We keep getting asked for a ready-made fan filter unit by people fitting out small cleanrooms for electronics assembly and packing. That's the ceiling module that takes in room air and blows it down, clean and even, on the benches. I'd plan on 2,000 a year at a middle price. It has to give at least 1,700 m³/h right up to the point where the HEPA filter has loaded to 200 Pa, and turn down to 1,600 or less with a new filter when the room is idle. Supply is an ordinary 230 V, 50 Hz socket, 550 W at most.

It drops into the usual grid: 1200 x 1200 pitch, bars 55 wide, possibly with another unit on every side. Total height is 400 mm at most. The filter must be the plain H14 panel to EN 1822, 1170 x 1170 x 70, so that customers can buy replacements anywhere. Most units rest on the grid, but some go on test stands with nothing under the filter, and it must stay sealed there too. Two people lift the unit in by hand, so keep it under 65 kg. Cleaners need to take out and wash the coarse dust filters every month without tools, and no finger may reach anything turning while they're out. If a fan dies, it must be changed without breaking the filter's seal. The room is at 5 to 40 °C, and the outside gets wiped with 70% isopropanol.

We're a sheet-metal shop, as you know. Our sheets are 2500 x 1250, and we have two welders, so don't build something that keeps them busy all day on the body.

**Design reasoning**

## What the ceiling and the filter fix

The grid's openings are 1200 − 55 = 1145 wide, so the 1170 panel laps each bar by 12.5. The body stays near 1175 square to clear its neighbours.

At 2,000 m³/h the open filter face, 2 x 1.149 x 0.565 = 1.30 m², passes 0.43 m/s. I design the fans for that flow at 240 Pa: the loaded filter plus the coarse filters and inlets.

Plenum pressure of 250 Pa pushes panel and body apart with 250 x 1.31 = 330 N. I estimate the unit at 55 kg, or 135 N on each of four handles. I take 250 N for a jerk.

## The main choices

| Question | Taken | Alternative | Why it loses |
|---|---|---|---|
| Fans | two, wheels 355 across | one | Twice the flow at the same tip speed needs 1.41 times the size: a 502 wheel, and 52 more height. The total becomes 408, over the limit |
| Body | folded top and two walls, with separate ends | one folded box | Its blank is 1175 + 2 x 230 + 2 x 37 = 1709 both ways; the sheet is 1250 |
| Carrying the fans | two channels, 60 x 24 x 1, under the top | a 1.5 top | It adds about 6 kg against 2 kg, and bends far more easily |
| Changing a fan | whole module lifts out upward | reach it from below | The filter's seal would be broken |

## Moving 1,000 m³/h through each inlet

The wheel turns at 1,400 rpm, so its rim runs at π x 0.355 x 23.3 = 26 m/s. Seven backward-curved blades leave the rim at 34°. With slip, the air's swirl is about 13.5 m/s, which gives 1.2 x 26 x 13.5 = 420 Pa before losses. Reaching 240 Pa needs 57% of that.

The inlet ring dips 4 into the wheel's eye with a 2.5 radial gap. Ring, motor and wheel share one module of plate, four legs and deck, so the gap is set on the bench. The ring has 5 mm holes for M4 screws and is centred with a feeler.

The module is 395 square below its plate and passes a 400 hatch. Its plate shares the coarse-filter holder's 16 screws: take them out, lift and unplug.

Two modules of about 10 kg sag the bearers 0.14 mm. That alone gives 15.8/√0.14 = 42 Hz. With the softer sheet around them I estimate 32 Hz, still above the 23 Hz of top speed. So there are no rubber mounts.

## Spreading the air

A divider keeps the two streams from meeting head on. Slotted baffles, 21% open, lie along both sides. Under each deck 44 mm stays free above the panel. Air for the filter below it enters there at about 0.9 m/s, a loss under 1 Pa against 115 Pa over the clean filter, so the deck casts little shadow.

## Sealing with and without a grid

Foam, 10 wide and 6 thick, is stuck to an inward flange 37 wide, and the panel presses on it. In a grid the body's weight alone, about 440 N, would squeeze the foam by about 25% at rest. Running at 250 Pa, the pressure would lift 330 N of that off again. Only 440 − 330 = 110 N would stay on the foam, too little to trust. So six hooks hold it at 4 mm, or 33%, on a stand and in a grid alike. Each carries about 165 N: foam 555, pressure 330 and panel 100, over six.

In a grid the hooks' toes stand on the bars and leave 1.5 mm under the panel. Each unit comes with 4.3 m of the same foam, 10 wide and 2 thick, to stick on the bars between the toes. Squeezed by 25%, it pushes back with 4,300 x 10 x 0.009 = 390 N. The unit weighs 540 N, so it still settles on its toes. The strip is packed loose and isn't among the model's pieces, so it must be added to the packing list.

The hooks sit on the two end walls only. Between them a side rail sags about 0.65 mm, so the squeeze there falls to about 22%. Hooks on all four sides would add parts to every filter change, so the side walls have none yet. Whether 22% seals stays open until the scan; if it leaks there, they need hooks too.

## Washing without tools

Each coarse filter is a 345 square frame under three lips. It slides 246.5 toward the middle, where it is 2 clear of the lips, and lifts off. Foam pads keep it home. Below it a wire guard has 8 mm gaps.

## Pieces, materials and processes

| Pieces | Material | Process, and what it asks |
|---|---|---|
| Housing, holders | galvanised steel 0.8, powder coated | punch and fold; nuts clear of bends |
| End walls | the same | laser and fold; corner reliefs |
| Bearers, decks, mounts, fan plates | galvanised steel 1 to 1.5 | laser, folded where needed; holes clear of bends |
| Baffles, divider | galvanised steel 0.8 | punch or laser, and fold |
| Lips, legs, hooks, backing plates | galvanised steel 0.8 to 1.5 | dies, worth it at 8,000 to 16,000 a year; round corners, on the lips too, where square ones could cut the cleaners' hands |
| Wheel plates, blades | aluminium 5052 1.5 | laser; blank and roll |
| Shrouds, inlet rings | aluminium 5052 | spin; generous radii |
| Filter frames | aluminium 6063 | extrude, saw; open sections |
| Panel's edge seal | polyurethane | poured 9 deep, one channel at a time |
| Handles | PA6-GF30 | moulded; draft and cored grip |
| Control box | galvanised steel 1, powder coated | laser and fold |

The body is riveted and sealed. The welders are needed for the wheels: 4,000 a year is 16 a day.

## Bought parts and wiring

Motors (240 W, external rotor, capacitor run, thermally protected), filter paper, meshes, guards, switches, capacitors and fasteners are bought. One selector with two poles switches both motors between the same three winding taps, so neither fan idles while the other blows. The unit draws 2.1 A through a T3.15 A fuse.

## Order of assembly

1. Press nuts into the housing; fit handles, box base and glands.
2. Rivet bearers, divider and baffles into a frame, stand it in the upturned housing, then seal and rivet on the end walls.
3. Weld each wheel, screw it to its motor and balance it there. Build the module and centre its ring.
4. Plug in and lower the modules, screw on the holders, wire and close the box, and test it electrically.
5. Fit coarse filters and lips.
6. Frame and pot the HEPA panel, stick the foam to the body's flange, hook the panel on and scan.

## Check against the brief

- **Grid:** met. 1183 over the hooks' screw heads, within the 1200 pitch.
- **Height, 400:** met. 356 over hooks and control box; about 372 with the cord tied up for carrying.
- **Mass, 65 kg:** estimated at 55, to be weighed. Lifted by two diagonal handles only, each would see 270 N, above my 250. Use all four. Some will still grab two, so handles, screws and top must be worked out and tested for 2 x 250 = 500 N a handle. Until then, safe lifting by two handles is missed. The top comes first: the pull acts 27.5 inside the side wall, so 500 x 0.0275 = 14 N·m falls on 0.8 sheet with a 1.5 plate under it.
- **1,700 m³/h at 200 Pa:** to be tested; I estimate 1,900 even at 230 Pa.
- **1,600 or less when idle:** to be tested; estimated 1,400 at the lowest tap.
- **Even air:** to be tested.
- **550 W:** met by rating, 2 x 240 = 480 W.
- **Standard panel:** met in size; the corner guides leave 1.2 and 1.7 mm a side. The foam is stuck to the body's flange, so that any plain panel fits, bought without a gasket. With the foam on the panel, each replacement would need the same soft 6 mm strip, because a stiff gasket in the hooks' 4 mm gap would make the side rails sag more. Foam that stays flat when a panel comes off must be renewed.
- **Seal, on grid and stand:** to be scanned in both, at top speed with a loaded filter, where the foam is squeezed least.
- **Washing without tools:** met.
- **Fingers:** to be tested with a test finger. The gaps are 8 mm, but on two stays alone the guard's 2 mm wires would run up to 210 between supports and could spread under a push. Three more stays across them leave 75, where the same push bends a wire (210/75)³ = 22 times less, at the cost of a little air. The test must show that three are enough.
- **Fan change with the filter sealed:** met.
- **5 to 40 °C and isopropanol:** to be tested.
- **Sheet size and welders:** met; the largest blank is about 1709 x 1212, and the body has no welds.
- **Middle price:** not costed.

Weak spots still open: there is no back-draught flap and no fault signal, so if one fan stops, air escapes through its inlet and nobody is warned. Before release we must ask the buyer whether to add a flap to each inlet and a signal to the box. There is no sound lining, because it would shed. In a closed grid, a filter change means lifting out the whole unit, about 55 kg.

The model that follows doesn't have handles and a top worked out for 500 N yet. That holds up its release, because people could get hurt.

design.py (build123d, millimetres) builds the pieces and their assembly, and ends with product, the parts list, where each made piece names the folder of its shop programs. Its other words: bodies: what moves as one, the first standing still; joins: how the copies of a body hold; joints: a tree, each at 0 in the pose drawn; after: joints that move first; holds_by: the pair that keeps a setting, or hand, or load; stops: copies that meet at the end of a range; order: each copy with the way it comes from, and how far; show: about six seconds of the product at work; comes_out: pulls right out; in_place: wound, tied or threaded where it sits; yearly: how many are made in a year; spec: the ratings, loads, sizes and flows of such a product; harnesses: wires and cables with their ends, holds and runs, cut to length. Part 1 of 2:

FILE: design.py
"""Sizes are in the unit's own axes: x through the two fans, y toward the control box, z out of the inlet face."""
from math import cos, radians, sin, tan

from build123d import *


# Sheet; every inside bend radius is one thickness
SHEET = 0.8
BOX_T = 1
PLATE_T = 1.5
LAP = 20  # riveted flanges
BRACKET_CORNER = 3
RIVET_LINE = 11
RIVET, RIVET_HOLE, RIVET_PLAY_HOLE = 3.2, 3.3, 3.4  # aluminium; holes at the blind end and under the head, ISO 15973
STEEL_RIVET, STEEL_RIVET_HOLE = 4, 4.1  # for all that carries a fan
M4, M4_HOLE, M5, M5_HOLE, M6_HOLE = 4, 4.5, 5, 5.5, 6.6
M4_PLAY_HOLE = 5  # where bends lie between the holes
SHEET_NUT_HOLE, SHEET_NUT_SHANK, SHEET_NUT_H = 5.4, 0.75, 2  # self-clinching M4
CLINCH_SHANK = 0.9  # in sheet of 1 and more
M4_WASHER_T, M5_WASHER_T, M5_PLAIN_T, M6_WASHER_T = 0.9, 1.2, 1, 1.6

# Housing: FFU module 1175 x 1175
SIDE = 1175
DEPTH = 230
WALL_X = 587  # outer face of an end wall; its rivet heads stand beyond
SPAN = 2 * (WALL_X - SHEET)
SEAT = 37  # inward flange that the filter seals on
FAN_X = SIDE / 4
FANS = (-FAN_X, FAN_X)
HATCH = 400  # square; passes a whole fan module
BEARER_H, BEARER_FLANGE, BEARER_T = 60, 24, 1  # two channels from end wall to end wall carry the fan modules
BEARER_Z, BEARER_RIVETS = -SHEET - BEARER_H / 2, (0, -20)
GUIDE_H, RELIEF = 25, 1.5  # corner guides keep the HEPA panel within 1.7 of the middle

# Prefilter, holder and retaining lips
HOLDER, HOLDER_H, HOLDER_FLANGE = 408, 30, 17
HOLDER_SCREW_LINE, HOLDER_SCREW_PITCH = 212, 130
PREFILTER, PREFILTER_RAIL, PREFILTER_WALL = 345, 10, 1
WINDOW = PREFILTER - 2 * PREFILTER_RAIL
MESH_T, MESH_PITCH, MESH_STRAND = 0.6, 1, 0.3  # two layers of nylon weave with openings of 0.7
MESH_SHIFT = MESH_PITCH / 4
SMALL_KEY, SMALL_KEY_T = 30, 3
SMALL_KEY_H = PREFILTER_RAIL - 2 * (PREFILTER_WALL + MESH_T)
CLIP_L, CLIP_FOOT, CLIP_LIP, CLIP_PLAY = 140, 20, 10, 2
FLARE, FLARE_ANGLE = 5, 30  # each end of a lip leads in a prefilter that is up to 4.9 aside
CLIP_H = PREFILTER_RAIL + 1.5  # under the lip
PAD_L, PAD_W, PAD_T, PAD_R = 20, 6, 2, 2.5  # two foam pads, squeezed by 25%, keep a prefilter home with about 10 N
PAD_X, PAD_Y = -55, PREFILTER / 2 - 4
CLIP_LINE = PREFILTER / 2 + CLIP_PLAY
CLIP_HOLES = [(-60, 11), (60, 11)]
CLIP_SIDES = (0, 90, 180)  # the side toward the other fan stays open
PREFILTER_X = FAN_X + CLIP_PLAY
PREFILTER_TRAVEL = 2 * PREFILTER_X - PREFILTER  # to the other one; there it is 2 clear of the lips, and lifts off

# Inlet ring and guard
RING_D, RING_PCD, RING_T = 394, 378, 1
THROAT_R, BELL_R, RING_DEPTH = 117, 30, 34
GUARD_R, GUARD_PITCH, GUARD_WIRE, GUARD_STAY = 152, 10, 2, 3
GUARD_STAYS = (-75, 0, 75)  # across the wires, so that none runs more than 75 free and spreads under a finger

# Wheel: 1000 m3/h against 240 Pa at 1400 rpm, 150 W at the shaft at most
WHEEL_R, WHEEL_Z = 177.5, -125  # upper face of the back plate
EYE_GAP, EYE_OVERLAP = 2.5, 4
EYE_R = THROAT_R + RING_T / 2 + EYE_GAP + PLATE_T / 2
EYE_H = PLATE_T + EYE_OVERLAP - RING_DEPTH - WHEEL_Z
SHROUD_H, SHROUD_SLOPE, SHROUD_BEND = 63, 12, 20
BLADES, BLADE_R, BLADE_CENTRE = 7, 250, 143  # 20 degrees at the eye, 34 at the rim
BLADE_ANGLES = [360 * k / BLADES for k in range(BLADES)]
BLADE_FROM, BLADE_TO = 17, 43
BLADE_TABS, TAB_ARC = (21, 36), 3
BLADE_PEG, PEG_ARC, PEG_H, PEG_HOLE = 34, 0.8, 2.5, 4  # a peg on each blade centres the shroud
WELD_GAP = 0.2
WEIGHT_ARC, WEIGHT_W, WEIGHT_T, WEIGHT_PLANES = 3, 8, 0.8, (4, 62)  # clips balance the wheel on its motor to G6.3; their places vary

# Fan module: plate, four legs and deck hold ring and motor in line, and lift out as one
# It is mounted solid: it bounces at 32 Hz and sways at 37 Hz, above the 23 Hz of top speed
ROTOR_D, ROTOR_PCD, STATOR_D, STATOR_PCD = 102, 116, 92, 58
MOTOR_Z, LEAD_H, LEAD_D = -152, 8, 6.7
FAN_PLATE, FAN_PLATE_BORE = 440, 300
DECK, DECK_FLANGE, DECK_T = 2 * WHEEL_R, 38, 1
LEG_W, LEG_X, LEG_RIVETS, LEG_RIVET_Z = 64, 143, (-23, 23), -20  # the legs stand edge on to the swirl
MOUNT_L, MOUNT_W, MOUNT_FLANGE = 348, 100, 32
MOUNT_Z = MOTOR_Z - DECK_T
MOUNT_RIVETS = [(x, y) for x in (-164, 164) for y in (-37, 37)]
DECK_TIES, TIE_HOLE, TIE_SPAN, FAN_PLUG_Y = (110, 160), 5, 11, 215

# Baffles and divider
BAFFLE_W, BAFFLE_Y, BAFFLE_Z = 310, 390, -175
SLOT_L, SLOT_W, SLOT_PITCH, SLOT_COUNT = 65, 8, (75, 21), (14, 11)
DIVIDER_L = 2 * BAFFLE_Y + BAFFLE_W
BAFFLE_RIVETS = (-135, 135)
TRAY_RIVETS = [side * BAFFLE_Y + y for side in (-1, 1) for y in BAFFLE_RIVETS]

# HEPA panel: a plain frame of 1170 x 1170 x 70, EN 1822 H14
FILTER, FILTER_H = 1170, 70
RAIL_W, RAIL_WALL, RAIL_RIB = 20, 1.5, 2
BAR_H = FILTER_H - 2 * (RAIL_WALL + MESH_T)  # the centre bar halves the span of pleats and meshes
KEY, KEY_T, KEY_PLAY = 40, 2, 0.2
KEY_H, KEY_CORNER = FILTER_H - 2 * (RAIL_WALL + KEY_PLAY), RAIL_WALL - FILTER / 2
PACK_GAP, PACK_SUNK = 4, 5  # polyurethane fills the gap to the rails, and covers so much of the pleats
PACK_L, PACK_W, PACK_H, PLEATS = FILTER - 2 * (RAIL_WALL + PACK_GAP), 575, 50, 328  # two packs: 35 m2 of paper, 115 Pa at 2000 m3/h
PACK_Y = (PACK_L - PACK_W) / 2
FACE_MESH = 1145
GASKET_W, GASKET_T, GASKET_GAP = 10, 6, 4  # very soft EPDM foam, 9 kPa at 25%, which the housing's weight alone would give; the clips hold 33%
GASKET_Z = FILTER_H - 1.3  # drawn unsqueezed, reaching into rail and seat
GASKET_LOOP = FILTER - 4
GASKET_L = GASKET_LOOP - GASKET_W
OUTLET_Z = -DEPTH - GASKET_GAP - FILTER_H

# Filter clips hook under any frame of that size, on a stand and in a ceiling grid alike. In a grid their toes
# stand on the bars, with a soft strip between them, and the whole unit lifts out for a filter change
HOOK_W, HOOK_H, HOOK_TOE, HOOKS = 60, 105, 18, (-470, 0, 470)
HOOK_Z, HOOK_HOLES, HOOK_HOLE_H = OUTLET_Z - PLATE_T, (-18, 18), 95

# Handles and data plates
HANDLE_X, HANDLE_Y, HANDLE_PITCH = 302, 560, 120
HANDLE_L, HANDLE_W, HANDLE_H, GRIP_H, HANDLE_FLOOR, DRAFT = 140, 24, 40, 14, 4, 1
HANDLES = [(x, y) for y in (-HANDLE_Y, HANDLE_Y) for x in (-HANDLE_X, HANDLE_X)]
FEET = [(-HANDLE_PITCH / 2, 0), (HANDLE_PITCH / 2, 0)]
BACKING, CLINCH_HOLE = (170, 48, 5), 8.7
DATA_T = 0.5
RATING_PLATE, RATING_AT = (150, 95), (-186, 455)
SERIAL_PLATE, SERIAL_AT = (100, 50), (-313, 430)
BOX_PLATE = (95, 55)

# Control box; what is in it is placed from the middle of its floor
BOX_L, BOX_W, BOX_H, BOX_FLANGE, BOX_Y = 180, 130, 50, 16, 472
COVER_SCREWS = [(x, y) for x in (-98, 98) for y in (-52, 52)]
COVER_LIP_L, COVER_LIP_H, COVER_PLAY = 164, 8, 0.4  # two lips prop the base's walls from inside
INLET_X, SWITCH_X, KNOB_X = -55, 0, 52
INLET_CUT, SWITCH_CUT = (27.5, 32), (28.5, 22)  # IEC 60320 C14 inlet with a T3.15 A fuse; two-pole rocker
INLET_TABS = {"L": (-7, 3), "N": (7, 3), "PE": (0, 7)}
SWITCH_IN, SWITCH_OUT = ({"L": (x, -5.5), "N": (x, 5.5)} for x in (0, 10))
INLET_BACK, SWITCH_BACK, ROCKER_PIVOT, ROCKER_TILT = 32, 26, 1.1, 8
TAPS = {n: [f"HIGH{n}", f"MEDIUM{n}", f"LOW{n}"] for n in (1, 2)}  # each motor has its own pole of the selector
SELECTOR_TABS = {net: (12 - 4 * k, 6 * (-1) ** k) for k, net in enumerate([*TAPS[2], *TAPS[1][::-1], "L"])}
SELECTOR_BUSH, SELECTOR_PEG, SELECTOR_BACK, SELECTOR_STEP = 10, 9.5, 21, 45
SHAFT_R, SHAFT_FLAT, KNOB_LIFT = 3, 1.5, 1
BASE_SCREWS = [(-44, -54), (44, -54)]
GLAND_X, GLAND_Y, GLAND_HOLE = SLOT_PITCH[0], 18, 12.5
GLANDS = [(-GLAND_X, GLAND_Y), (GLAND_X, GLAND_Y)]
STUDS = [(-80, 53), (80, 53), (-27, 50)]  # earth: each motor and the inlet
EARTH_SCREW = (26, 50)  # earth of the housing
RING_TERMINAL_T = 0.8  # an earth wire's ring lies under each washer
CAPACITOR, CAPACITOR_EAR, CAPACITOR_EAR_T = (47, 35, 23), 29.5, 2.5
CAPACITOR_X, CAPACITOR_Y = 69.5, -27
CAPACITOR_STUDS = [(side * CAPACITOR_X, CAPACITOR_Y + side * CAPACITOR_EAR) for side in (-1, 1)]
BOARD_L, BOARD_W, BOARD_T, BOARD_Y, BOARD_Z = 78, 60, 1.6, -30, 8
BOARD_HOLES = [(x, y) for x in (-35, 35) for y in (-26, 26)]

# Cord, in a hank under a handle
CORD_R, CORD_X, CORD_Z, CORD_RISE, CORD_TURNS = 3.4, 285, 22, 7.4, 3
CORD_DROP, CORD_WAIST = 18.5, 3.2


def repeated(points, places):
    return [(x + dx, y + dy) for dx, dy in places for x, y in points]


def turned(points, angles):
    return [tuple(Vector(point).rotate(Axis.Z, angle))[:2] for angle in angles for point in points]


QUARTERS, DIAGONALS = (0, 90, 180, 270), (45, 135, 225, 315)
AT_FANS, AT_BOX = [(x, 0) for x in FANS], [(0, BOX_Y)]
HOLDER_SCREWS = turned([(k * HOLDER_SCREW_PITCH, HOLDER_SCREW_LINE) for k in (-1.5, -0.5, 0.5, 1.5)], QUARTERS)
CLIP_SCREWS = turned(repeated(CLIP_HOLES, [(0, CLIP_LINE)]), CLIP_SIDES)
RING_SCREWS, GUARD_SCREWS = (turned([(RING_PCD / 2, 0)], angles) for angles in (QUARTERS, DIAGONALS))
ROTOR_SCREWS, STATOR_SCREWS = (turned([(pcd / 2, 0)], DIAGONALS) for pcd in (ROTOR_PCD, STATOR_PCD))
BEARER_SCREWS, HATCH_SCREWS = (repeated([screw for screw in HOLDER_SCREWS if abs(screw[k]) > HATCH / 2], AT_FANS) for k in (1, 0))
BEARER_NUTS = [(x, y) for x, y in BEARER_SCREWS if y > 0]
TOP_NUTS = HATCH_SCREWS + repeated([*COVER_SCREWS, *BASE_SCREWS, EARTH_SCREW], AT_BOX)
FOOT_RIVETS = turned([(LEG_X + x, DECK / 2 + RIVET_LINE) for x in LEG_RIVETS], QUARTERS)
STANDOFFS = repeated(BOARD_HOLES, [(0, BOARD_Y)])
SHELL_RIVETS = [(y, -RIVET_LINE) for y in range(-525, 526, 150)]  # y, z in an end wall
SHELL_RIVETS += [(side * (SIDE / 2 - RIVET_LINE), z) for side in (-1, 1) for z in (-40, -120, -200)]
WALL_RIVETS = SHELL_RIVETS + [(y, BAFFLE_Z - RIVET_LINE) for y in TRAY_RIVETS]
WALL_STEEL_RIVETS = [(side * HOLDER_SCREW_LINE, BEARER_Z + z) for side in (-1, 1) for z in BEARER_RIVETS]
WALL_NUTS = [(y + dy, HOOK_Z + HOOK_HOLE_H) for y in HOOKS for dy in HOOK_HOLES]

UP = (Align.CENTER, Align.CENTER, Align.MIN)
DOWN = (Align.CENTER, Align.CENTER, Align.MAX)


# ---------------------------------------------------------------- shared features

def folded(points, t, radius=None):
    """The section of a sheet along its middle line."""
    with BuildSketch() as section:
        with BuildLine():
            FilletPolyline(*points, radius=radius or 1.5 * t)
        trace(line_width=t)
    return section.sketch


def channel(width, height, t, lip=0):
    """A section with its back on top and its legs down; the lips turn outward, or inward if negative."""
    leg = (width - t) / 2
    half = [(leg, -t / 2), (leg, -height)]
    if lip:
        half[1:] = [(leg, t / 2 - height), (width / 2 + lip, t / 2 - height)]
    return folded([(-x, y) for x, y in reversed(half)] + half, t)


def flat(width, t=SHEET):
    """Half of what stays flat between two bends."""
    return width / 2 - 2 * t


def tray(length, width, end, side, lip=0, t=SHEET):
    """A sheet with its four edges folded down."""
    with BuildPart() as pan:
        with BuildSketch(Plane.XZ):
            add(channel(length, end, t, lip))
        extrude(amount=flat(width, t), both=True)
        with BuildSketch(Plane.YZ):
            add(channel(width, side, t, lip))
        extrude(amount=flat(length, t), both=True)
    return pan.part


def bracket(width, height, foot):
    """An angle that hangs from its heel on the x axis, its foot toward y."""
    mid = PLATE_T / 2
    with BuildPart() as angle:
        with BuildSketch(Plane.YZ):
            add(folded([(mid, -height), (mid, -mid), (foot, -mid)], PLATE_T))
        extrude(amount=width / 2, both=True)
        fillet(angle.edges().group_by(Axis.Z)[0].filter_by(Axis.Y) + angle.edges().group_by(Axis.Y)[-1].filter_by(Axis.Z), BRACKET_CORNER)
    return angle.part


def holes(points, d):
    with Locations(*points):
        Hole(d / 2)


def wall_holes(points, d=RIVET_HOLE):
    """Rivet holes along x through both ends."""
    with Locations(*[Location((0, y, z), (0, 90, 0)) for y, z in points]):
        Cylinder(d / 2, SIDE, mode=Mode.SUBTRACT)


def cross_holes(points, d):
    """Holes along y through all."""
    with Locations(*[Location((x, 0, z), (90, 0, 0)) for x, z in points]):
        Hole(d / 2)


def mitred(outline, length):
    """A frame's rail along x, its outer edge on y = 0."""
    with BuildPart() as rail:
        with BuildSketch(Plane.YZ):
            Polygon(*outline, align=None)
        extrude(amount=length / 2, both=True)
        for end in (-1, 1):
            split(bisect_by=Plane((end * length / 2, 0, 0), z_dir=(-end, -1, 0)))
    return rail.part


def corner_key(leg, t, height):
    with BuildPart() as key:
        with BuildSketch():
            Polygon((0, 0), (leg, 0), (leg, t), (t, t), (t, leg), (0, leg), align=None)
        extrude(amount=height)
    return key.part


def weave(size, count, strand):
    """A screen as two layers of crossing strands"""
    with BuildPart() as layer:
        with GridLocations((size - strand) / (count - 1), 0, count, 1):
            Box(strand, size, MESH_T / 2, align=UP)
    return Compound([*layer.solids(), *layer.part.moved(Location((0, 0, MESH_T / 2), (0, 0, 90))).solids()])


def data_plate(size):
    with BuildPart() as plate:
        with BuildSketch():
            RectangleRounded(*size, 2)
        extrude(amount=DATA_T)
    return plate.part


# ---------------------------------------------------------------- housing

def make_housing():
    with BuildPart() as housing:
        with BuildSketch(Plane.YZ):
            add(channel(SIDE, DEPTH, SHEET, -SEAT))
        extrude(amount=flat(SPAN), both=True)
        with BuildSketch(Plane.XZ):  # laps for the end walls, on the top and on both walls
            add(channel(SPAN, LAP, SHEET))
        extrude(amount=flat(SIDE), both=True)
        for side in (-1, 1):
            with BuildSketch(Plane((0, side * SIDE / 2, 2 * SHEET - DEPTH), (side, 0, 0), (0, 0, 1))):
                add(channel(SPAN, LAP, SHEET))
            extrude(amount=DEPTH - LAP - 3 * SHEET)
        wall_holes(SHELL_RIVETS)
        with Locations(*AT_FANS):
            Box(HATCH, HATCH, LAP, mode=Mode.SUBTRACT)
        holes(repeated(GLANDS, AT_BOX), GLAND_HOLE)
        with Locations(*repeated(FEET, HANDLES)):
            Hole(M6_HOLE / 2, LAP)
        holes(BEARER_SCREWS, M4_PLAY_HOLE)
        holes(TOP_NUTS, SHEET_NUT_HOLE)
    return housing.part


def make_end_wall():
    with BuildPart() as wall:
        with BuildSketch(Plane.YZ):
            RectangleRounded(SIDE, DEPTH - 2 * SHEET, 2 * SHEET, align=(Align.CENTER, Align.MAX))
        extrude(amount=-SHEET)
        with BuildSketch(Plane.XZ):  # its seat butts between the housing's two
            add(folded([(-SHEET / 2, 0), (-SHEET / 2, SHEET / 2 - DEPTH), (-SEAT, SHEET / 2 - DEPTH)], SHEET))
        extrude(amount=SIDE / 2 - SEAT - 0.2, both=True)
        with BuildSketch(Plane.YZ):  # a corner guide at each end
            with Locations((flat(SIDE), -DEPTH)):
                Rectangle(SEAT - 2 * SHEET - RELIEF, 2 * GUIDE_H, align=(Align.MAX, Align.CENTER))
            mirror(about=Plane.YZ)
        extrude(amount=-SHEET)
        with BuildSketch(Plane.XY.offset(-DEPTH - GUIDE_H)):
            add(folded([(-SHEET / 2, SIDE / 2 - LAP), (-SHEET / 2, (SIDE - SHEET) / 2), (-LAP, (SIDE - SHEET) / 2)], SHEET))
            mirror(about=Plane.XZ)
        extrude(amount=GUIDE_H - RELIEF, dir=(0, 0, 1))
        wall_holes(WALL_RIVETS, RIVET_PLAY_HOLE)
        wall_holes(WALL_STEEL_RIVETS, STEEL_RIVET_HOLE)
        wall_holes(WALL_NUTS, SHEET_NUT_HOLE)
    return wall.part


def make_bearer():
    with BuildPart() as bearer:
        with BuildSketch(Plane.YZ):
            add(channel(BEARER_H, BEARER_FLANGE, BEARER_T))
        extrude(amount=flat(SPAN, BEARER_T), both=True)
        with BuildSketch(Plane.XZ.offset(flat(BEARER_H, BEARER_T))):  # end tabs, clear of the housing's laps
            add(channel(SPAN, LAP, BEARER_T))
        extrude(amount=LAP - 2 * flat(BEARER_H, BEARER_T))
        wall_holes([(y, -RIVET_LINE) for y in BEARER_RIVETS], STEEL_RIVET_HOLE)
        for side, places, d in ((1, [x for x, _ in BEARER_NUTS], SHEET_NUT_HOLE), (-1, (-RIVET_LINE, RIVET_LINE), STEEL_RIVET_HOLE)):
            with Locations(*[Location((x, side * BEARER_H / 2, -RIVET_LINE), (90, 0, 0)) for x in places]):
                Hole(d / 2, LAP)
    return bearer.part


def make_baffle():
    with BuildPart() as baffle:
        add(tray(SPAN, BAFFLE_W, LAP, LAP))
        wall_holes([(y, -RIVET_LINE) for y in BAFFLE_RIVETS])
        holes([(RIVET_LINE, y) for y in BAFFLE_RIVETS], RIVET_PLAY_HOLE)
        with BuildSketch():
            with GridLocations(*SLOT_PITCH, *SLOT_COUNT):
                SlotOverall(SLOT_L, SLOT_W)
        extrude(amount=-SHEET, mode=Mode.SUBTRACT)
    return baffle.part


def make_divider():
    low, high = SHEET / 2, -BAFFLE_Z - BEARER_H - 1.5 * SHEET
    with BuildPart() as divider:
        with BuildSketch(Plane.XZ):
            add(folded([(LAP, low), (0, low), (0, high), (-LAP, high)], SHEET))
        extrude(amount=DIVIDER_L / 2, both=True)
        holes([(RIVET_LINE, y) for y in TRAY_RIVETS], RIVET_HOLE)
        holes([(-RIVET_LINE, side * HOLDER_SCREW_LINE) for side in (-1, 1)], STEEL_RIVET_HOLE)
    return divider.part


def handle_outside():
    with BuildPart() as outside:
        with BuildSketch():
            Rectangle(HANDLE_L, HANDLE_W)
        extrude(amount=HANDLE_H, taper=DRAFT)
        fillet(outside.edges().group_by(Axis.Z)[-1].sort_by(SortBy.LENGTH)[:2], 10)
        fillet(outside.edges().filter_by(lambda e: e.center().Z > 1 and abs(e.center().Y) > 1), 3)
    return outside.part


def handle_wells():
    with BuildPart() as wells:
        with BuildSketch(Plane.XY.offset(HANDLE_FLOOR)):
            with Locations(*FEET):
                RectangleRounded(14, 16, 3)
        extrude(amount=HANDLE_H, taper=-DRAFT)
        fillet(wells.edges().group_by(Axis.Z)[0], 0.8)
    return wells.part


def make_handle():
    under = HANDLE_H - GRIP_H
    with BuildPart() as handle:
        add(handle_outside())
        with BuildSketch(Plane.XZ) as arch:
            Trapezoid(2 * HANDLE_PITCH - HANDLE_L, under, 90 - DRAFT, align=(Align.CENTER, Align.MIN))
            fillet(arch.vertices().group_by(Axis.Y)[-1], 8)
        extrude(amount=HANDLE_W, both=True, mode=Mode.SUBTRACT)
        with BuildSketch(Plane.XY.offset(under / 2)):  # the grip is cored between three ribs
            with GridLocations(25.2, 0, 4, 1):
                RectangleRounded(23.5, 16.5, 2)
        extrude(amount=HANDLE_H - HANDLE_FLOOR - under / 2, taper=DRAFT, mode=Mode.SUBTRACT)
        fillet(handle.edges(Select.LAST).group_by(Axis.Z)[-1], 1)
        add(handle_wells(), mode=Mode.SUBTRACT)
        holes(FEET, M6_HOLE)
    return handle.part


def make_nut_plate():  # spreads a handle's load under the top
    with BuildPart() as plate:
        with BuildSketch():
            RectangleRounded(*BACKING)
        extrude(amount=PLATE_T)
        holes(FEET, CLINCH_HOLE)
    return plate.part


def make_rating_plate():
    return data_plate(RATING_PLATE)


def make_serial_plate():
    return data_plate(SERIAL_PLATE)


def make_box_plate():
    return data_plate(BOX_PLATE)


# ---------------------------------------------------------------- inlets

def make_holder():
    with BuildPart() as holder:
        add(tray(HOLDER, HOLDER, HOLDER_H, HOLDER_H, HOLDER_FLANGE))
        Box(WINDOW, WINDOW, HOLDER_H, mode=Mode.SUBTRACT)
        holes(HOLDER_SCREWS, M4_PLAY_HOLE)
        holes(CLIP_SCREWS, SHEET_NUT_HOLE)
    return holder.part


def make_clip():
    mid = SHEET / 2
    flare = [(CLIP_L / 2 + mid + x, mid + x * tan(radians(FLARE_ANGLE))) for x in (0, FLARE)]
    with BuildPart() as clip:
        with BuildSketch(Plane.YZ):
            add(folded([(CLIP_FOOT, mid), (mid, mid), (mid, CLIP_H + mid), (-CLIP_LIP, CLIP_H + mid)], SHEET))
        extrude(amount=CLIP_L / 2, both=True)
        with BuildSketch(Plane.XY.offset(2 * SHEET)):
            add(folded([(-x, y) for x, y in reversed(flare)] + flare, SHEET))
        extrude(amount=CLIP_H - 3 * SHEET)
        ends, sides = clip.edges().group_by(Axis.X), clip.edges().filter_by(Axis.Z).group_by(Axis.Y)
        fillet(sides[0] + sides[-1] + ends[1] + ends[-2], BRACKET_CORNER)  # lip, foot and flares: cleaners' hands pass here
        holes(CLIP_HOLES, M4_HOLE)
    return clip.part


def make_pad():
    with BuildPart() as pad:
        with BuildSketch():
            RectangleRounded(PAD_L, PAD_W, PAD_R)
        extrude(amount=PAD_T)
    return pad.part


def prefilter_section():
    a, t = PREFILTER_RAIL, PREFILTER_WALL
    return [(0, 0), (a, 0), (a, t), (t, t), (t, a - t), (a, a - t), (a, a), (0, a)]


def make_prefilter_rail():
    return mitred(prefilter_section(), PREFILTER)


def make_prefilter_key():
    return corner_key(SMALL_KEY, SMALL_KEY_T, SMALL_KEY_H)


def make_prefilter_mesh():
    size = PREFILTER - 2 * (PREFILTER_WALL + MESH_SHIFT)
    return weave(size, int(size / MESH_PITCH) + 1, MESH_STRAND)


def make_inlet_ring():
    with BuildPart() as ring:
        with BuildSketch(Plane.XZ):
            add(folded([(THROAT_R, -RING_DEPTH), (THROAT_R, RING_T / 2), (RING_D / 2, RING_T / 2)], RING_T, BELL_R))
        revolve(axis=Axis.Z)
        holes(RING_SCREWS + GUARD_SCREWS, M4_PLAY_HOLE)  # it is centred in the eye with a feeler, on the bench
    return ring.part


def make_guard():
    with BuildPart() as guard:
        with BuildSketch():  # the hoop, and two stays with an eye at each end
            Circle(GUARD_R)
            Circle(GUARD_R - GUARD_STAY, mode=Mode.SUBTRACT)
            with PolarLocations(0, 2, 45, 180):
                Rectangle(RING_PCD, GUARD_STAY)
            for x in GUARD_STAYS:  # these end in the hoop
                with Locations((x, 0)):
                    Rectangle(GUARD_STAY, 2 * ((GUARD_R - GUARD_STAY / 2) ** 2 - x ** 2) ** 0.5)
            with Locations(*GUARD_SCREWS):
                Circle(5)
                Circle(M4_HOLE / 2, mode=Mode.SUBTRACT)
        extrude(amount=GUARD_STAY)
        for y in range(-145, 146, GUARD_PITCH):
            with Locations((0, y, GUARD_STAY + 0.6)):
                Cylinder(GUARD_WIRE / 2, 2 * ((GUARD_R + GUARD_WIRE) ** 2 - y ** 2) ** 0.5, rotation=(0, 90, 0))
    return guard.part


# ---------------------------------------------------------------- fans

def shroud_height(r):
    """The middle of the shroud's cone over the back plate."""
    return SHROUD_H + (WHEEL_R - r) * tan(radians(SHROUD_SLOPE))


def blade_point(angle, radius=BLADE_R):
    return Vector(radius * cos(radians(angle)) - BLADE_CENTRE, radius * sin(radians(angle)))


def blade_height(angle):
    """The top edge follows the shroud's bend and cone, a weld gap below them."""
    r, slope, below = blade_point(angle, BLADE_R + PLATE_T / 2).length, radians(SHROUD_SLOPE), PLATE_T / 2 + WELD_GAP
    inward, bend = EYE_R + SHROUD_BEND - r, SHROUD_BEND + below
    if inward > bend * sin(slope):
        return shroud_height(EYE_R + SHROUD_BEND) + SHROUD_BEND / cos(slope) - (bend ** 2 - inward ** 2) ** 0.5
    return shroud_height(r) - below / cos(slope)


def blade_strip(start, arc, width):
    with BuildSketch() as strip:
        with BuildLine():
            CenterArc((-BLADE_CENTRE, 0), BLADE_R, start, arc)
        trace(line_width=width)
    return strip.sketch


def make_blade():
    with BuildPart() as blade:
        with BuildSketch():
            add(blade_strip(BLADE_FROM, BLADE_TO - BLADE_FROM, PLATE_T))
        extrude(amount=EYE_H)
        for angle in range(BLADE_FROM - 1, BLADE_TO + 2):
            with BuildSketch(Plane(Location(blade_point(angle), angle) * Plane.XZ.location)):
                with Locations((0, blade_height(angle))):
                    Rectangle(2 * PLATE_T, SHROUD_H, align=(Align.CENTER, Align.MIN))
        loft(mode=Mode.SUBTRACT)
        with BuildSketch():
            add(blade_strip(BLADE_PEG - PEG_ARC / 2, PEG_ARC, PLATE_T))
        extrude(amount=blade_height(BLADE_PEG) + PEG_H)
        with BuildSketch():
            for start in BLADE_TABS:
                add(blade_strip(start, TAB_ARC, PLATE_T))
        extrude(amount=-PLATE_T)
    return blade.part


def make_back_plate():
    slots = [blade_strip(start - 0.07, TAB_ARC + 0.14, PLATE_T + 2 * WELD_GAP) for start in BLADE_TABS]
    with BuildPart() as plate:
        with BuildSketch():
            Circle(WHEEL_R)
            Circle(ROTOR_D / 2 + 0.1, mode=Mode.SUBTRACT)
            with PolarLocations(0, BLADES):
                add(slots, mode=Mode.SUBTRACT)
        extrude(amount=PLATE_T)
        holes(ROTOR_SCREWS, M5_HOLE)
    return plate.part


def make_shroud():
    with BuildPart() as shroud:
        with BuildSketch(Plane.XZ):
            add(folded([(EYE_R, EYE_H), (EYE_R, shroud_height(EYE_R)), (WHEEL_R, SHROUD_H)], PLATE_T, SHROUD_BEND))
        revolve(axis=Axis.Z)
        holes(turned([blade_point(BLADE_PEG)], BLADE_ANGLES), PEG_HOLE)
    return shroud.part


def make_balance_clip():
    with BuildPart() as weight:
        with BuildSketch():
            add(blade_strip(BLADE_FROM - 0.2, WEIGHT_ARC, PLATE_T + 2 * WEIGHT_T))
            add(blade_strip(BLADE_FROM, WEIGHT_ARC, PLATE_T), mode=Mode.SUBTRACT)
        extrude(amount=WEIGHT_W)
    return weight.part


def make_motor_stator():
    with BuildPart() as stator:
        Cylinder(STATOR_D / 2, 70, align=UP)
        with Locations((0, 0, 10)):
            Cylinder(6.03, 60, align=UP, mode=Mode.SUBTRACT)
        with Locations(*STATOR_SCREWS):
            Hole(M5 / 2, 12)
    return stator.part


def make_motor_rotor():
    with BuildPart() as rotor:
        Cylinder(ROTOR_D / 2, 56, align=UP)
        fillet(rotor.edges().sort_by(Axis.Z)[-1], 10)
        Cylinder(ROTOR_PCD / 2 + 8, 7, align=DOWN)
        Cylinder(STATOR_D / 2 + 0.5, 2 * 45, mode=Mode.SUBTRACT)
        with Locations((0, 0, 45)):
            Cylinder(6, 60.4, align=DOWN)
        holes(ROTOR_SCREWS, M5)
    return rotor.part


def make_motor_mount():
    with BuildPart() as mount:
        with BuildSketch(Plane.YZ):
            add(channel(MOUNT_W, MOUNT_FLANGE, PLATE_T))
        extrude(amount=MOUNT_L / 2, both=True)
        holes(STATOR_SCREWS, M5_HOLE)
        holes(MOUNT_RIVETS, STEEL_RIVET_HOLE)
    return mount.part


def make_deck():
    with BuildPart() as deck:
        add(tray(DECK, DECK, DECK_FLANGE, DECK_FLANGE, t=DECK_T))
        with PolarLocations(0, 4):
            with Locations(*[Location((LEG_X + x, DECK / 2, LEG_RIVET_Z), (90, 0, 0)) for x in LEG_RIVETS]):
                Hole(STEEL_RIVET_HOLE / 2, LAP)
        holes(STATOR_SCREWS, M5_HOLE)
        holes(MOUNT_RIVETS, STEEL_RIVET_HOLE)
        holes([(x, y) for x in (-TIE_SPAN / 2, TIE_SPAN / 2) for y in DECK_TIES], TIE_HOLE)  # a bar between two holes takes each cable tie
    return deck.part


def make_fan_leg():
    with BuildPart() as leg:
        add(bracket(LEG_W, DECK_FLANGE - MOTOR_Z, LAP))
        holes([(x, RIVET_LINE) for x in LEG_RIVETS], STEEL_RIVET_HOLE)
        cross_holes([(x, MOTOR_Z + LEG_RIVET_Z) for x in LEG_RIVETS], STEEL_RIVET_HOLE)
    return leg.part


def make_fan_plate():  # lies under the holder's flanges, and shares its screws
    with BuildPart() as plate:
        with BuildSketch():
            RectangleRounded(FAN_PLATE, HOLDER, BRACKET_CORNER)
            RectangleRounded(HOLDER, FAN_PLATE, BRACKET_CORNER)
            Circle(FAN_PLATE_BORE / 2, mode=Mode.SUBTRACT)
        extrude(amount=PLATE_T)
        holes(HOLDER_SCREWS, M4_PLAY_HOLE)
        holes(RING_SCREWS + GUARD_SCREWS, SHEET_NUT_HOLE)
        holes(FOOT_RIVETS, STEEL_RIVET_HOLE)
    return plate.part


# ---------------------------------------------------------------- HEPA panel

def filter_section():
    """A channel that opens inward and takes the potting; two ribs hold the keys."""
    t, rib = RAIL_WALL, RAIL_WALL + KEY_T + KEY_PLAY
    half = [(0, 0), (RAIL_W, 0), (RAIL_W, t), (rib + t, t), (rib + t, t + RAIL_RIB), (rib, t + RAIL_RIB), (rib, t), (t, t)]
    return half + [(y, FILTER_H - z) for y, z in reversed(half)]


def bar_section():
    """Two such channels back to back."""
    quarter = [(RAIL_W / 2, -BAR_H / 2), (RAIL_W / 2, RAIL_WALL - BAR_H / 2), (RAIL_WALL / 2, RAIL_WALL - BAR_H / 2)]
    half = quarter + [(y, -z) for y, z in reversed(quarter)]
    return half + [(-y, -z) for y, z in half]


def make_filter_rail():
    return mitred(filter_section(), FILTER)


def make_filter_bar():
    with BuildPart() as bar:
        with BuildSketch(Plane.YZ):
            Polygon(*bar_section(), align=None)
        extrude(amount=PACK_L / 2, both=True)
    return bar.part


def make_filter_key():
    return corner_key(KEY, KEY_T, KEY_H)


def make_filter_pack():
    fold = 8  # gives paper of 0.35
    length, width = PACK_L - 2 * PACK_SUNK, PACK_W - 2 * PACK_SUNK
    zigzag = [((k / PLEATS - 1) * length / 2, k % 2 * (PACK_H - fold) - PACK_H / 2) for k in range(2 * PLEATS + 1)]
    with BuildPart() as pleats:
        with BuildSketch(Plane.XZ.offset(-width / 2)):
            Polygon(*zigzag, *[(x, z + fold) for x, z in reversed(zigzag)], align=None)
        extrude(amount=width)
    with BuildPart() as rim:  # the paper that lies in the potting is drawn solid
        Box(PACK_L, PACK_W, PACK_H)
        Box(length, width, PACK_H, mode=Mode.SUBTRACT)
    return Compound([pleats.solid(), rim.solid()])


def make_potting():  # poured 9 deep into one channel after another, each lying level; drawn as one body
    with BuildPart() as resin:
        Box(FILTER - 2 * RAIL_WALL, FILTER - 2 * RAIL_WALL, BAR_H - 2 * RAIL_WALL)
        Box(PACK_L, RAIL_WALL, BAR_H, mode=Mode.SUBTRACT)
        with Locations((0, -PACK_Y), (0, PACK_Y)):
            Box(PACK_L, PACK_W, PACK_H, mode=Mode.SUBTRACT)
            Box(PACK_L - 2 * PACK_SUNK, PACK_W - 2 * PACK_SUNK, BAR_H, mode=Mode.SUBTRACT)
        with PolarLocations(0, 4):
            add(make_filter_key().moved(Pos(KEY_CORNER, KEY_CORNER, -KEY_H / 2)), mode=Mode.SUBTRACT)
    return resin.part


def make_face_mesh():
    return weave(FACE_MESH, 58, 1.5)


def make_filter_clip():
    with BuildPart() as hook:
        add(bracket(HOOK_W, HOOK_H, HOOK_TOE))
        cross_holes([(x, -HOOK_HOLE_H) for x in HOOK_HOLES], M4_HOLE)
    return hook.part


def make_gasket():
    with BuildPart() as gasket:
        Box(GASKET_L, GASKET_W, GASKET_T, align=Align.MIN)
    return gasket.part


# ---------------------------------------------------------------- control box

PANEL = Location((0, BOX_W / 2, BOX_H / 2), (-90, 0, 0))  # the wall that carries the controls


def make_box_base():
    wall, mid, top = (BOX_W - BOX_T) / 2, BOX_T / 2, BOX_H - BOX_T - 0.7
    with BuildPart() as base:
        with BuildSketch(Plane.YZ):
            add(folded([(-wall, top), (-wall, mid), (wall, mid), (wall, top)], BOX_T))
        extrude(amount=BOX_L / 2 - 1.5 * BOX_T, both=True)
        with BuildSketch(Plane(PANEL)):
            with Locations((INLET_X, 0)):
                Rectangle(*INLET_CUT, rotation=90)
            with Locations((SWITCH_X, 0)):
                Rectangle(*SWITCH_CUT)
            with Locations((KNOB_X, 0)):
                Circle(SELECTOR_BUSH / 2 + 0.25)
            with Locations((KNOB_X, -SELECTOR_PEG)):
                Circle(1.5)
        extrude(amount=-BOX_T, mode=Mode.SUBTRACT)
        holes(GLANDS, GLAND_HOLE)
        holes([*BASE_SCREWS, EARTH_SCREW], M4_HOLE)
        holes(STUDS + CAPACITOR_STUDS, M4)
        holes(STANDOFFS, 4.2)
    return base.part


def make_box_cover():
    inside = BOX_W - 2 * (BOX_T + COVER_PLAY)
    with BuildPart() as cover:
        with BuildSketch(Plane.XZ):
            add(channel(BOX_L, BOX_H, BOX_T, BOX_FLANGE))
        extrude(amount=BOX_W / 2, both=True)
        with GridLocations(0, BOX_W, 1, 2):
            Box(COVER_LIP_L + 2 * RELIEF, BOX_W - 2 * (flat(inside, BOX_T) - BOX_T), LAP, mode=Mode.SUBTRACT)
        with BuildSketch(Plane.YZ):
            add(channel(inside, COVER_LIP_H, BOX_T))
        extrude(amount=COVER_LIP_L / 2, both=True)
        holes(COVER_SCREWS, M4_PLAY_HOLE)
    return cover.part


def make_terminal_board():
    with BuildPart() as board:
        Box(BOARD_L, BOARD_W, BOARD_T, align=UP)
        holes(BOARD_HOLES, 3.2)
    return board.part


def make_mains_inlet():
    width, length = INLET_CUT
    with BuildPart() as inlet:
        with BuildSketch():
            RectangleRounded(31, 36, 2)
        extrude(amount=3)
        Box(width - 0.4, length - 0.4, 24, align=DOWN)
        with BuildSketch(Plane.XY.offset(3)):
            Polygon((-12.3, -3.3), (12.3, -3.3), (12.3, 8.3), (7.3, 13.3), (-7.3, 13.3), (-12.3, 8.3), align=None)
        extrude(amount=-16.5, mode=Mode.SUBTRACT)
        with BuildSketch(Plane.XY.offset(3)):  # the fuse drawer
            with Locations((0, -10.2)):
                Rectangle(24, 8)
                Rectangle(23, 7, mode=Mode.SUBTRACT)
        extrude(amount=-1.5, mode=Mode.SUBTRACT)
        with Locations(*[(x, y, -14) for x, y in INLET_TABS.values()]):
            Box(2, 4, 15.5, align=UP)
            Box(0.8, 6.3, INLET_BACK - 14, align=DOWN)
        with BuildSketch(Plane.XZ):  # snaps
            Polygon((width / 2 - 0.5, -BOX_T - 0.1), (width / 2 - 0.5, -8), (width / 2 + 1, -BOX_T - 0.1), align=None)
            mirror(about=Plane.YZ)
        extrude(amount=4, both=True)
    return inlet.part


def make_switch_housing():
    length, width = SWITCH_CUT
    with BuildPart() as housing:
        with BuildSketch():
            RectangleRounded(31, 25, 1)
        extrude(amount=2 * ROCKER_PIVOT)
        Box(length - 0.3, width - 0.3, 17, align=DOWN)
        with BuildSketch(Plane.XZ):  # snaps
            Polygon((length / 2 - 0.2, -0.8), (length / 2 - 0.2, -11), (length / 2 + 0.6, -3), (length / 2, -BOX_T), align=None)
            mirror(about=Plane.YZ)
        extrude(amount=5, both=True)
        Box(length - 2.3, width - 1.7, 11.2, mode=Mode.SUBTRACT)
        with Locations((0, 0, ROCKER_PIVOT)):
            Cylinder(0.65, width - 0.8, rotation=(90, 0, 0), mode=Mode.SUBTRACT)
        with Locations(*[(x, y, -SWITCH_BACK) for x, y in [*SWITCH_IN.values(), *SWITCH_OUT.values()]]):
            Box(0.8, 6.3, 10, align=UP)
    return housing.part


def make_switch_rocker():
    r = SWITCH_CUT[0] / 2 - 1.3
    tip = 1.5 + r * tan(radians(ROCKER_TILT))
    with BuildPart() as rocker:
        with BuildSketch(Plane.XZ):
            Circle(r)
            Polygon((0, 1.5), (-r, tip), (-r, -2), (r, -2), (r, tip), align=None, mode=Mode.INTERSECT)
        extrude(amount=SWITCH_CUT[1] / 2 - 1, both=True)
        Cylinder(0.6, SWITCH_CUT[1] - 0.9, rotation=(90, 0, 0))
    with BuildPart() as off:
        with Locations(Location((0, 0, ROCKER_PIVOT), (0, -ROCKER_TILT, 0))):
            add(rocker.part)
    return off.part


def make_selector():
    with BuildPart() as body:
        Box(30, 26, 13, align=DOWN)
        Cylinder(SELECTOR_BUSH / 2, 4.5, align=UP)
        with Locations((0, -SELECTOR_PEG)):
            Cylinder(1.4, 1.2, align=UP)
        with Locations(*SELECTOR_TABS.values()):
            Box(0.8, 6.3, SELECTOR_BACK, align=DOWN)
        Cylinder(SHAFT_R + 0.05, 20, mode=Mode.SUBTRACT)
    return body.part


def make_selector_shaft():
    with BuildPart() as shaft:
        with Locations((0, 0, -9.9)):
            Cylinder(SHAFT_R, 25.4, align=UP)
        with Locations((0, SHAFT_FLAT + SHAFT_R, 4.6)):
            Box(2 * SHAFT_R, 2 * SHAFT_R, 12, align=UP, mode=Mode.SUBTRACT)
    return shaft.part


def make_knob():
    with BuildPart() as knob:
        Cylinder(12.5, 17, align=UP)
        chamfer(knob.edges().sort_by(Axis.Z)[-1], 0.8)
        with Locations((0, 0, 3)):
            with PolarLocations(12.75, 24):
                Cylinder(1.2, 14, align=UP, mode=Mode.SUBTRACT)
        Cylinder(10.5, 14.5, align=UP, mode=Mode.SUBTRACT)
        with Locations((0, 0, 3)):
            Cylinder(4.75, 12, align=UP)
        with BuildSketch():  # a tight fit on the shaft and its flat
            Circle(SHAFT_R - 0.02)
            split(bisect_by=Plane.XZ.offset(-SHAFT_FLAT))
        extrude(amount=14, mode=Mode.SUBTRACT)
        with Locations((0, 6.5, 17)):  # the pointer
            Box(1.2, 7.5, 0.8, mode=Mode.SUBTRACT)
    return knob.part


def make_capacitor():
    with BuildPart() as capacitor:
        Box(*CAPACITOR, align=UP)
        fillet(capacitor.edges().filter_by(Axis.Y), 1)
        with BuildSketch():
            with Locations((CAPACITOR_EAR - 3, 0)):
                RectangleRounded(16, 12, 4)
        extrude(amount=CAPACITOR_EAR_T)
        holes([(CAPACITOR_EAR, 0)], 4.3)
    return capacitor.part


def make_gland():
    with BuildPart() as gland:
        with Locations((0, 0, 5.5)):
            Cylinder(8.4, 16.5, align=UP)
        fillet(gland.edges().sort_by(Axis.Z)[-1], 4)
        with BuildSketch():
            RegularPolygon(7.5, 6, major_radius=False)
        extrude(amount=3.5)
        Cylinder(6, 16)
        Cylinder(4.2, 20, mode=Mode.SUBTRACT)
        Hole(LEAD_D / 2)  # the seal, closed on the cable
    return gland.part


def make_cord():
    lobe = [(12, -CORD_WAIST), (56, -40), (98, -42), (96, -4), (12, CORD_WAIST)]
    turn = [(-x, y) for x, y in lobe] + lobe[::-1]
    hank = [Vector(*turn[k % len(turn)], CORD_Z + CORD_RISE * (k + 0.5) / len(turn)) for k in range(-1, CORD_TURNS * len(turn) + 1)]
    corners = [Vector(44, -16, 10), Vector(28, -16, 10), *hank, Vector(-42, -10, 56), Vector(-62, -10, 56)]
    middles = [(a + b) / 2 for a, b in zip(corners, corners[1:])]
    socket, plug = middles[0], middles[-1]
    with BuildPart() as cord:
        with BuildLine():
            for start, corner, end in zip(middles, corners[1:], middles[1:]):
                Bezier(start, corner, end)
        with BuildSketch(Plane(socket, (0, 1, 0), (1, 0, 0))):
            Circle(CORD_R)
        sweep()
        for end, way, size, length in ((socket, 1, (23, 16), 40), (plug, -1, (28, 20), 22)):
            back = Plane(end, (0, 1, 0), (way, 0, 0))
            with Locations(back.location):
                Cone(4.5, 6, 14, align=UP)
            with BuildSketch(back.offset(14)):
                RectangleRounded(*size, 4)
            extrude(amount=length)
        with BuildSketch(back.offset(14 + length)):  # the plug's three blades
            with Locations((-7, -4), (7, -4), (0, 5)):
                Rectangle(1.5, 6.4)
        extrude(amount=18)
    return cord.part


def make_cord_tie():
    corners = [(CORD_DROP + 9.2, 28.4), (CORD_DROP + 8, 36.8), (-CORD_WAIST, CORD_Z + CORD_TURNS * CORD_RISE), (-CORD_WAIST, CORD_Z)]
    with BuildPart() as tie:
        with Locations((0, 0, corners[2][1] + CORD_R + 2)):
            Box(6.2, 6.4, 4.6)
        for reach, width, mode in ((CORD_R + 1.3, 3.6, Mode.ADD), (CORD_R + 0.1, 8, Mode.SUBTRACT)):
            with BuildSketch(Plane.YZ):
                Polygon(*corners, align=None)
                offset(amount=reach)
            extrude(amount=width / 2, both=True, mode=mode)
    return tie.part


# ---------------------------------------------------------------- fasteners

def make_pan_screw(d, length):
    head, height = {3: (5.6, 2.4), 4: (8, 3.1), 5: (9.5, 3.7)}[d]
    with BuildPart() as screw:
        Cylinder(head / 2, height, align=UP)
        fillet(screw.edges().sort_by(Axis.Z)[-1], height / 2)
        Cylinder(d / 2, length, align=DOWN)
        with Locations(*[Location((0, 0, height), (0, 0, angle)) for angle in (0, 90)]):
            Box(d, d / 4, height, mode=Mode.SUBTRACT)
    return screw.part


def make_cap_screw(d, length):
    with BuildPart() as screw:
        Cylinder((1.5 * d + 1) / 2, d, align=UP)
        Cylinder(d / 2, length, align=DOWN)
        with BuildSketch(Plane.XY.offset(d)):
            RegularPolygon((d - 1) / 2, 6, major_radius=False)
        extrude(amount=-d / 2, mode=Mode.SUBTRACT)
    return screw.part


def make_nut(d, flats, height, flange=0):
    with BuildPart() as nut:
        with BuildSketch():
            RegularPolygon(flats / 2, 6, major_radius=False)
        extrude(amount=height)
        if flange:
            Cylinder(flange / 2, height / 5, align=UP)
        Hole(d / 2)
    return nut.part


def make_clinch_nut(d, head, height, shank, length):
    with BuildPart() as nut:
        Cylinder(head / 2, height, align=UP)
        Cylinder(shank / 2, length, align=DOWN)
        Hole(d / 2)
    return nut.part


def make_washer(bore, outside, t, slit=0):
    with BuildPart() as washer:
        Cylinder(outside / 2, t, align=UP)
        Hole(bore / 2)
        if slit:
            Box(outside, slit, t, align=(Align.MIN, Align.CENTER, Align.MIN), mode=Mode.SUBTRACT)
    return washer.part


def make_standoff():
    with BuildPart() as standoff:
        Cylinder(2.1, BOARD_Z, align=UP)
        Hole(1.5)
    return standoff.part


def make_earth_stud():
    with BuildPart() as stud:
        Cylinder(M4 / 2, 10, align=UP)
    return stud.part


def make_rivet(d, length, grip):
    with BuildPart() as rivet:
        Cylinder(1.05 * d, 0.4 * d, align=UP)
        fillet(rivet.edges().sort_by(Axis.Z)[-1], 0.9)
        Cylinder(d / 2, length, align=DOWN)
        with Locations((0, 0, -grip)):
            Cone(0.53 * d, 0.72 * d, d, align=DOWN)
    return rivet.part


# ---------------------------------------------------------------- assembly

UNIT = Location((0, 0, SIDE / 2), (90, 0, 0))
BOX = UNIT * Pos(0, BOX_Y)
INLET, SWITCH, DIAL = (BOX * PANEL * Location((x, 0), angle) for x, angle in ((INLET_X, 90), (SWITCH_X, 0), (KNOB_X, 0)))
SELECTOR = DIAL * Pos(0, 0, -BOX_T)
HOLDERS = [UNIT * Rot(0, 0, angle) * Pos(-FAN_X, 0, PLATE_T + HOLDER_H) for angle in (0, 180)]
PREFILTERS = [UNIT * Pos(side * PREFILTER_X, 0, PLATE_T + HOLDER_H) for side in (-1, 1)]
HALVES = [UNIT * Rot(0, 0, angle) for angle in (180, 0)]
WALLS = [half * Pos(WALL_X, 0) for half in HALVES]
HEPA = UNIT * Pos(0, 0, OUTLET_Z)
FLIP = Rot(180, 0, 0)


def on(frame, points, z=0):
    return [frame * Pos(x, y, z) for x, y in points]


def on_fans(points, z):
    return on(UNIT, repeated(points, AT_FANS), z)


def on_walls(points, x=0):
    return [wall * Location((x, y, z), (0, 90, 0)) for wall in WALLS for y, z in points]


def around(frames, x, y, z, angles=QUARTERS):
    return [frame * Rot(0, 0, angle) * Pos(x, y, z) for frame in frames for angle in angles]


if __name__ == "__main__":
    end_wall, baffle, handle, nut_plate = make_end_wall(), make_baffle(), make_handle(), make_nut_plate()
    holder, clip, ring, guard = make_holder(), make_clip(), make_inlet_ring(), make_guard()
    small_rail, small_key, mesh, pad = make_prefilter_rail(), make_prefilter_key(), make_prefilter_mesh(), make_pad()
    back_plate, blade, shroud = make_back_plate(), make_blade(), make_shroud()
    stator, rotor, mount = make_motor_stator(), make_motor_rotor(), make_motor_mount()
    bearer, deck, leg, fan_plate, weight = make_bearer(), make_deck(), make_fan_leg(), make_fan_plate(), make_balance_clip()
    pack, hook = make_filter_pack(), make_filter_clip()
    rail, key, face_mesh, gasket = make_filter_rail(), make_filter_key(), make_face_mesh(), make_gasket()
    capacitor, gland, standoff, stud = make_capacitor(), make_gland(), make_standoff(), make_earth_stud()
    m3, m4, long_m4, m5 = make_pan_screw(3, 6), make_pan_screw(M4, 6), make_pan_screw(M4, 8), make_pan_screw(M5, 10)
    m4_washer, m5_washer = make_washer(4.4, 7.6, M4_WASHER_T, 0.3), make_washer(5.4, 9.2, M5_WASHER_T, 0.3)
    m5_plain, m6_washer = make_washer(5.3, 10, M5_PLAIN_T), make_washer(6.4, 12, M6_WASHER_T)
    long_m5, handle_screw, m4_nut, gland_nut = make_pan_screw(M5, 12), make_cap_screw(6, 12), make_nut(4, 7, 3.2), make_nut(12, 18, 5)
    sheet_nut, plate_nut = (make_clinch_nut(M4, 7.9, SHEET_NUT_H, SHEET_NUT_HOLE, shank) for shank in (SHEET_NUT_SHANK, CLINCH_SHANK))
    clinch_nut = make_clinch_nut(6, 11, 4, CLINCH_HOLE, CLINCH_SHANK)
    rivet, bearer_rivet = make_rivet(RIVET, 6.5, 2 * SHEET), make_rivet(STEEL_RIVET, 8, SHEET + BEARER_T)
    deck_rivet, foot_rivet = make_rivet(STEEL_RIVET, 8, DECK_T + PLATE_T), make_rivet(STEEL_RIVET, 8, 2 * PLATE_T)
    legs = around(on(UNIT, AT_FANS), LEG_X, DECK / 2, 0)
    small_corner = PREFILTER_WALL - PREFILTER / 2
    layers = Pos(MESH_SHIFT, MESH_SHIFT, PREFILTER_WALL), Pos(-MESH_SHIFT, -MESH_SHIFT, PREFILTER_RAIL - PREFILTER_WALL - MESH_T)
    hank = UNIT * Pos(CORD_X, HANDLE_Y - CORD_DROP)
    assembly = Compound(children=[
        UNIT * make_housing(),  # Housing-1
        *[place * FLIP * sheet_nut for place in on(UNIT, TOP_NUTS, -SHEET)],  # Housing nut
        *[place * end_wall for place in WALLS],  # End wall
        *[place * rivet for place in on_walls(WALL_RIVETS)],  # Rivet
        *[place * FLIP * sheet_nut for place in on_walls(WALL_NUTS, -SHEET)],  # Wall nut
        *[half * Location((0, HOLDER_SCREW_LINE - RIVET_LINE, BEARER_Z), (90, 0, 0)) * bearer for half in HALVES],  # Bearer
        *[place * FLIP * plate_nut for half in HALVES for place in on(half, BEARER_NUTS, -SHEET - BEARER_T)],  # Bearer nut
        *[place * bearer_rivet for place in on_walls(WALL_STEEL_RIVETS)],  # Bearer rivet
        *[UNIT * Pos(0, y, BAFFLE_Z) * baffle for y in (-BAFFLE_Y, BAFFLE_Y)],  # Baffle
        UNIT * Pos(0, 0, BAFFLE_Z) * make_divider(),  # Divider-1
        *[UNIT * Pos(RIVET_LINE, y, BAFFLE_Z - SHEET) * FLIP * rivet for y in TRAY_RIVETS],  # Rivet
        *[UNIT * Pos(-RIVET_LINE, side * HOLDER_SCREW_LINE, -BEARER_H - 2 * SHEET) * FLIP * bearer_rivet for side in (-1, 1)],  # Bearer rivet
        *[place * fan_plate for place in on(UNIT, AT_FANS)],  # Fan plate
        *[place * FLIP * plate_nut for place in on_fans(RING_SCREWS + GUARD_SCREWS, 0)],  # Plate nut
        *[place * leg for place in legs],  # Fan leg
        *[place * foot_rivet for place in on_fans(FOOT_RIVETS, PLATE_T)],  # Plate rivet
        *[place * deck for place in on(UNIT, AT_FANS, MOTOR_Z)],  # Fan deck
        *[place * Location((x, PLATE_T, MOTOR_Z + LEG_RIVET_Z), (-90, 0, 0)) * deck_rivet for place in legs for x in LEG_RIVETS],  # Deck rivet
        *[place * mount for place in on(UNIT, AT_FANS, MOUNT_Z)],  # Motor mount
        *[place * deck_rivet for place in on_fans(MOUNT_RIVETS, MOTOR_Z)],  # Mount rivet
        *[place * stator for place in on(UNIT, AT_FANS, MOTOR_Z)],  # Motor stator
        *[place * rotor for place in on(UNIT, AT_FANS, WHEEL_Z - PLATE_T)],  # Motor rotor
        *[place * FLIP * m5_washer for place in on_fans(STATOR_SCREWS, MOUNT_Z - PLATE_T)],  # Mount washer
        *[place * FLIP * long_m5 for place in on_fans(STATOR_SCREWS, MOUNT_Z - PLATE_T - M5_WASHER_T)],  # Mount screw

        *[place * back_plate for place in on(UNIT, AT_FANS, WHEEL_Z - PLATE_T)],  # Impeller plate
        *[place * blade for place in around(on(UNIT, AT_FANS, WHEEL_Z), 0, 0, 0, BLADE_ANGLES)],  # Impeller blade
        *[place * shroud for place in on(UNIT, AT_FANS, WHEEL_Z)],  # Impeller shroud
        *[place * m5_plain for place in on_fans(ROTOR_SCREWS, WHEEL_Z)],  # Impeller washer
        *[place * m5 for place in on_fans(ROTOR_SCREWS, WHEEL_Z + M5_PLAIN_T)],  # Impeller screw
        *[place * Pos(0, 0, z) * weight for place in on(UNIT, AT_FANS, WHEEL_Z) for z in WEIGHT_PLANES],  # Balance clip
        *[place * ring for place in on(UNIT, AT_FANS, PLATE_T)],  # Inlet ring
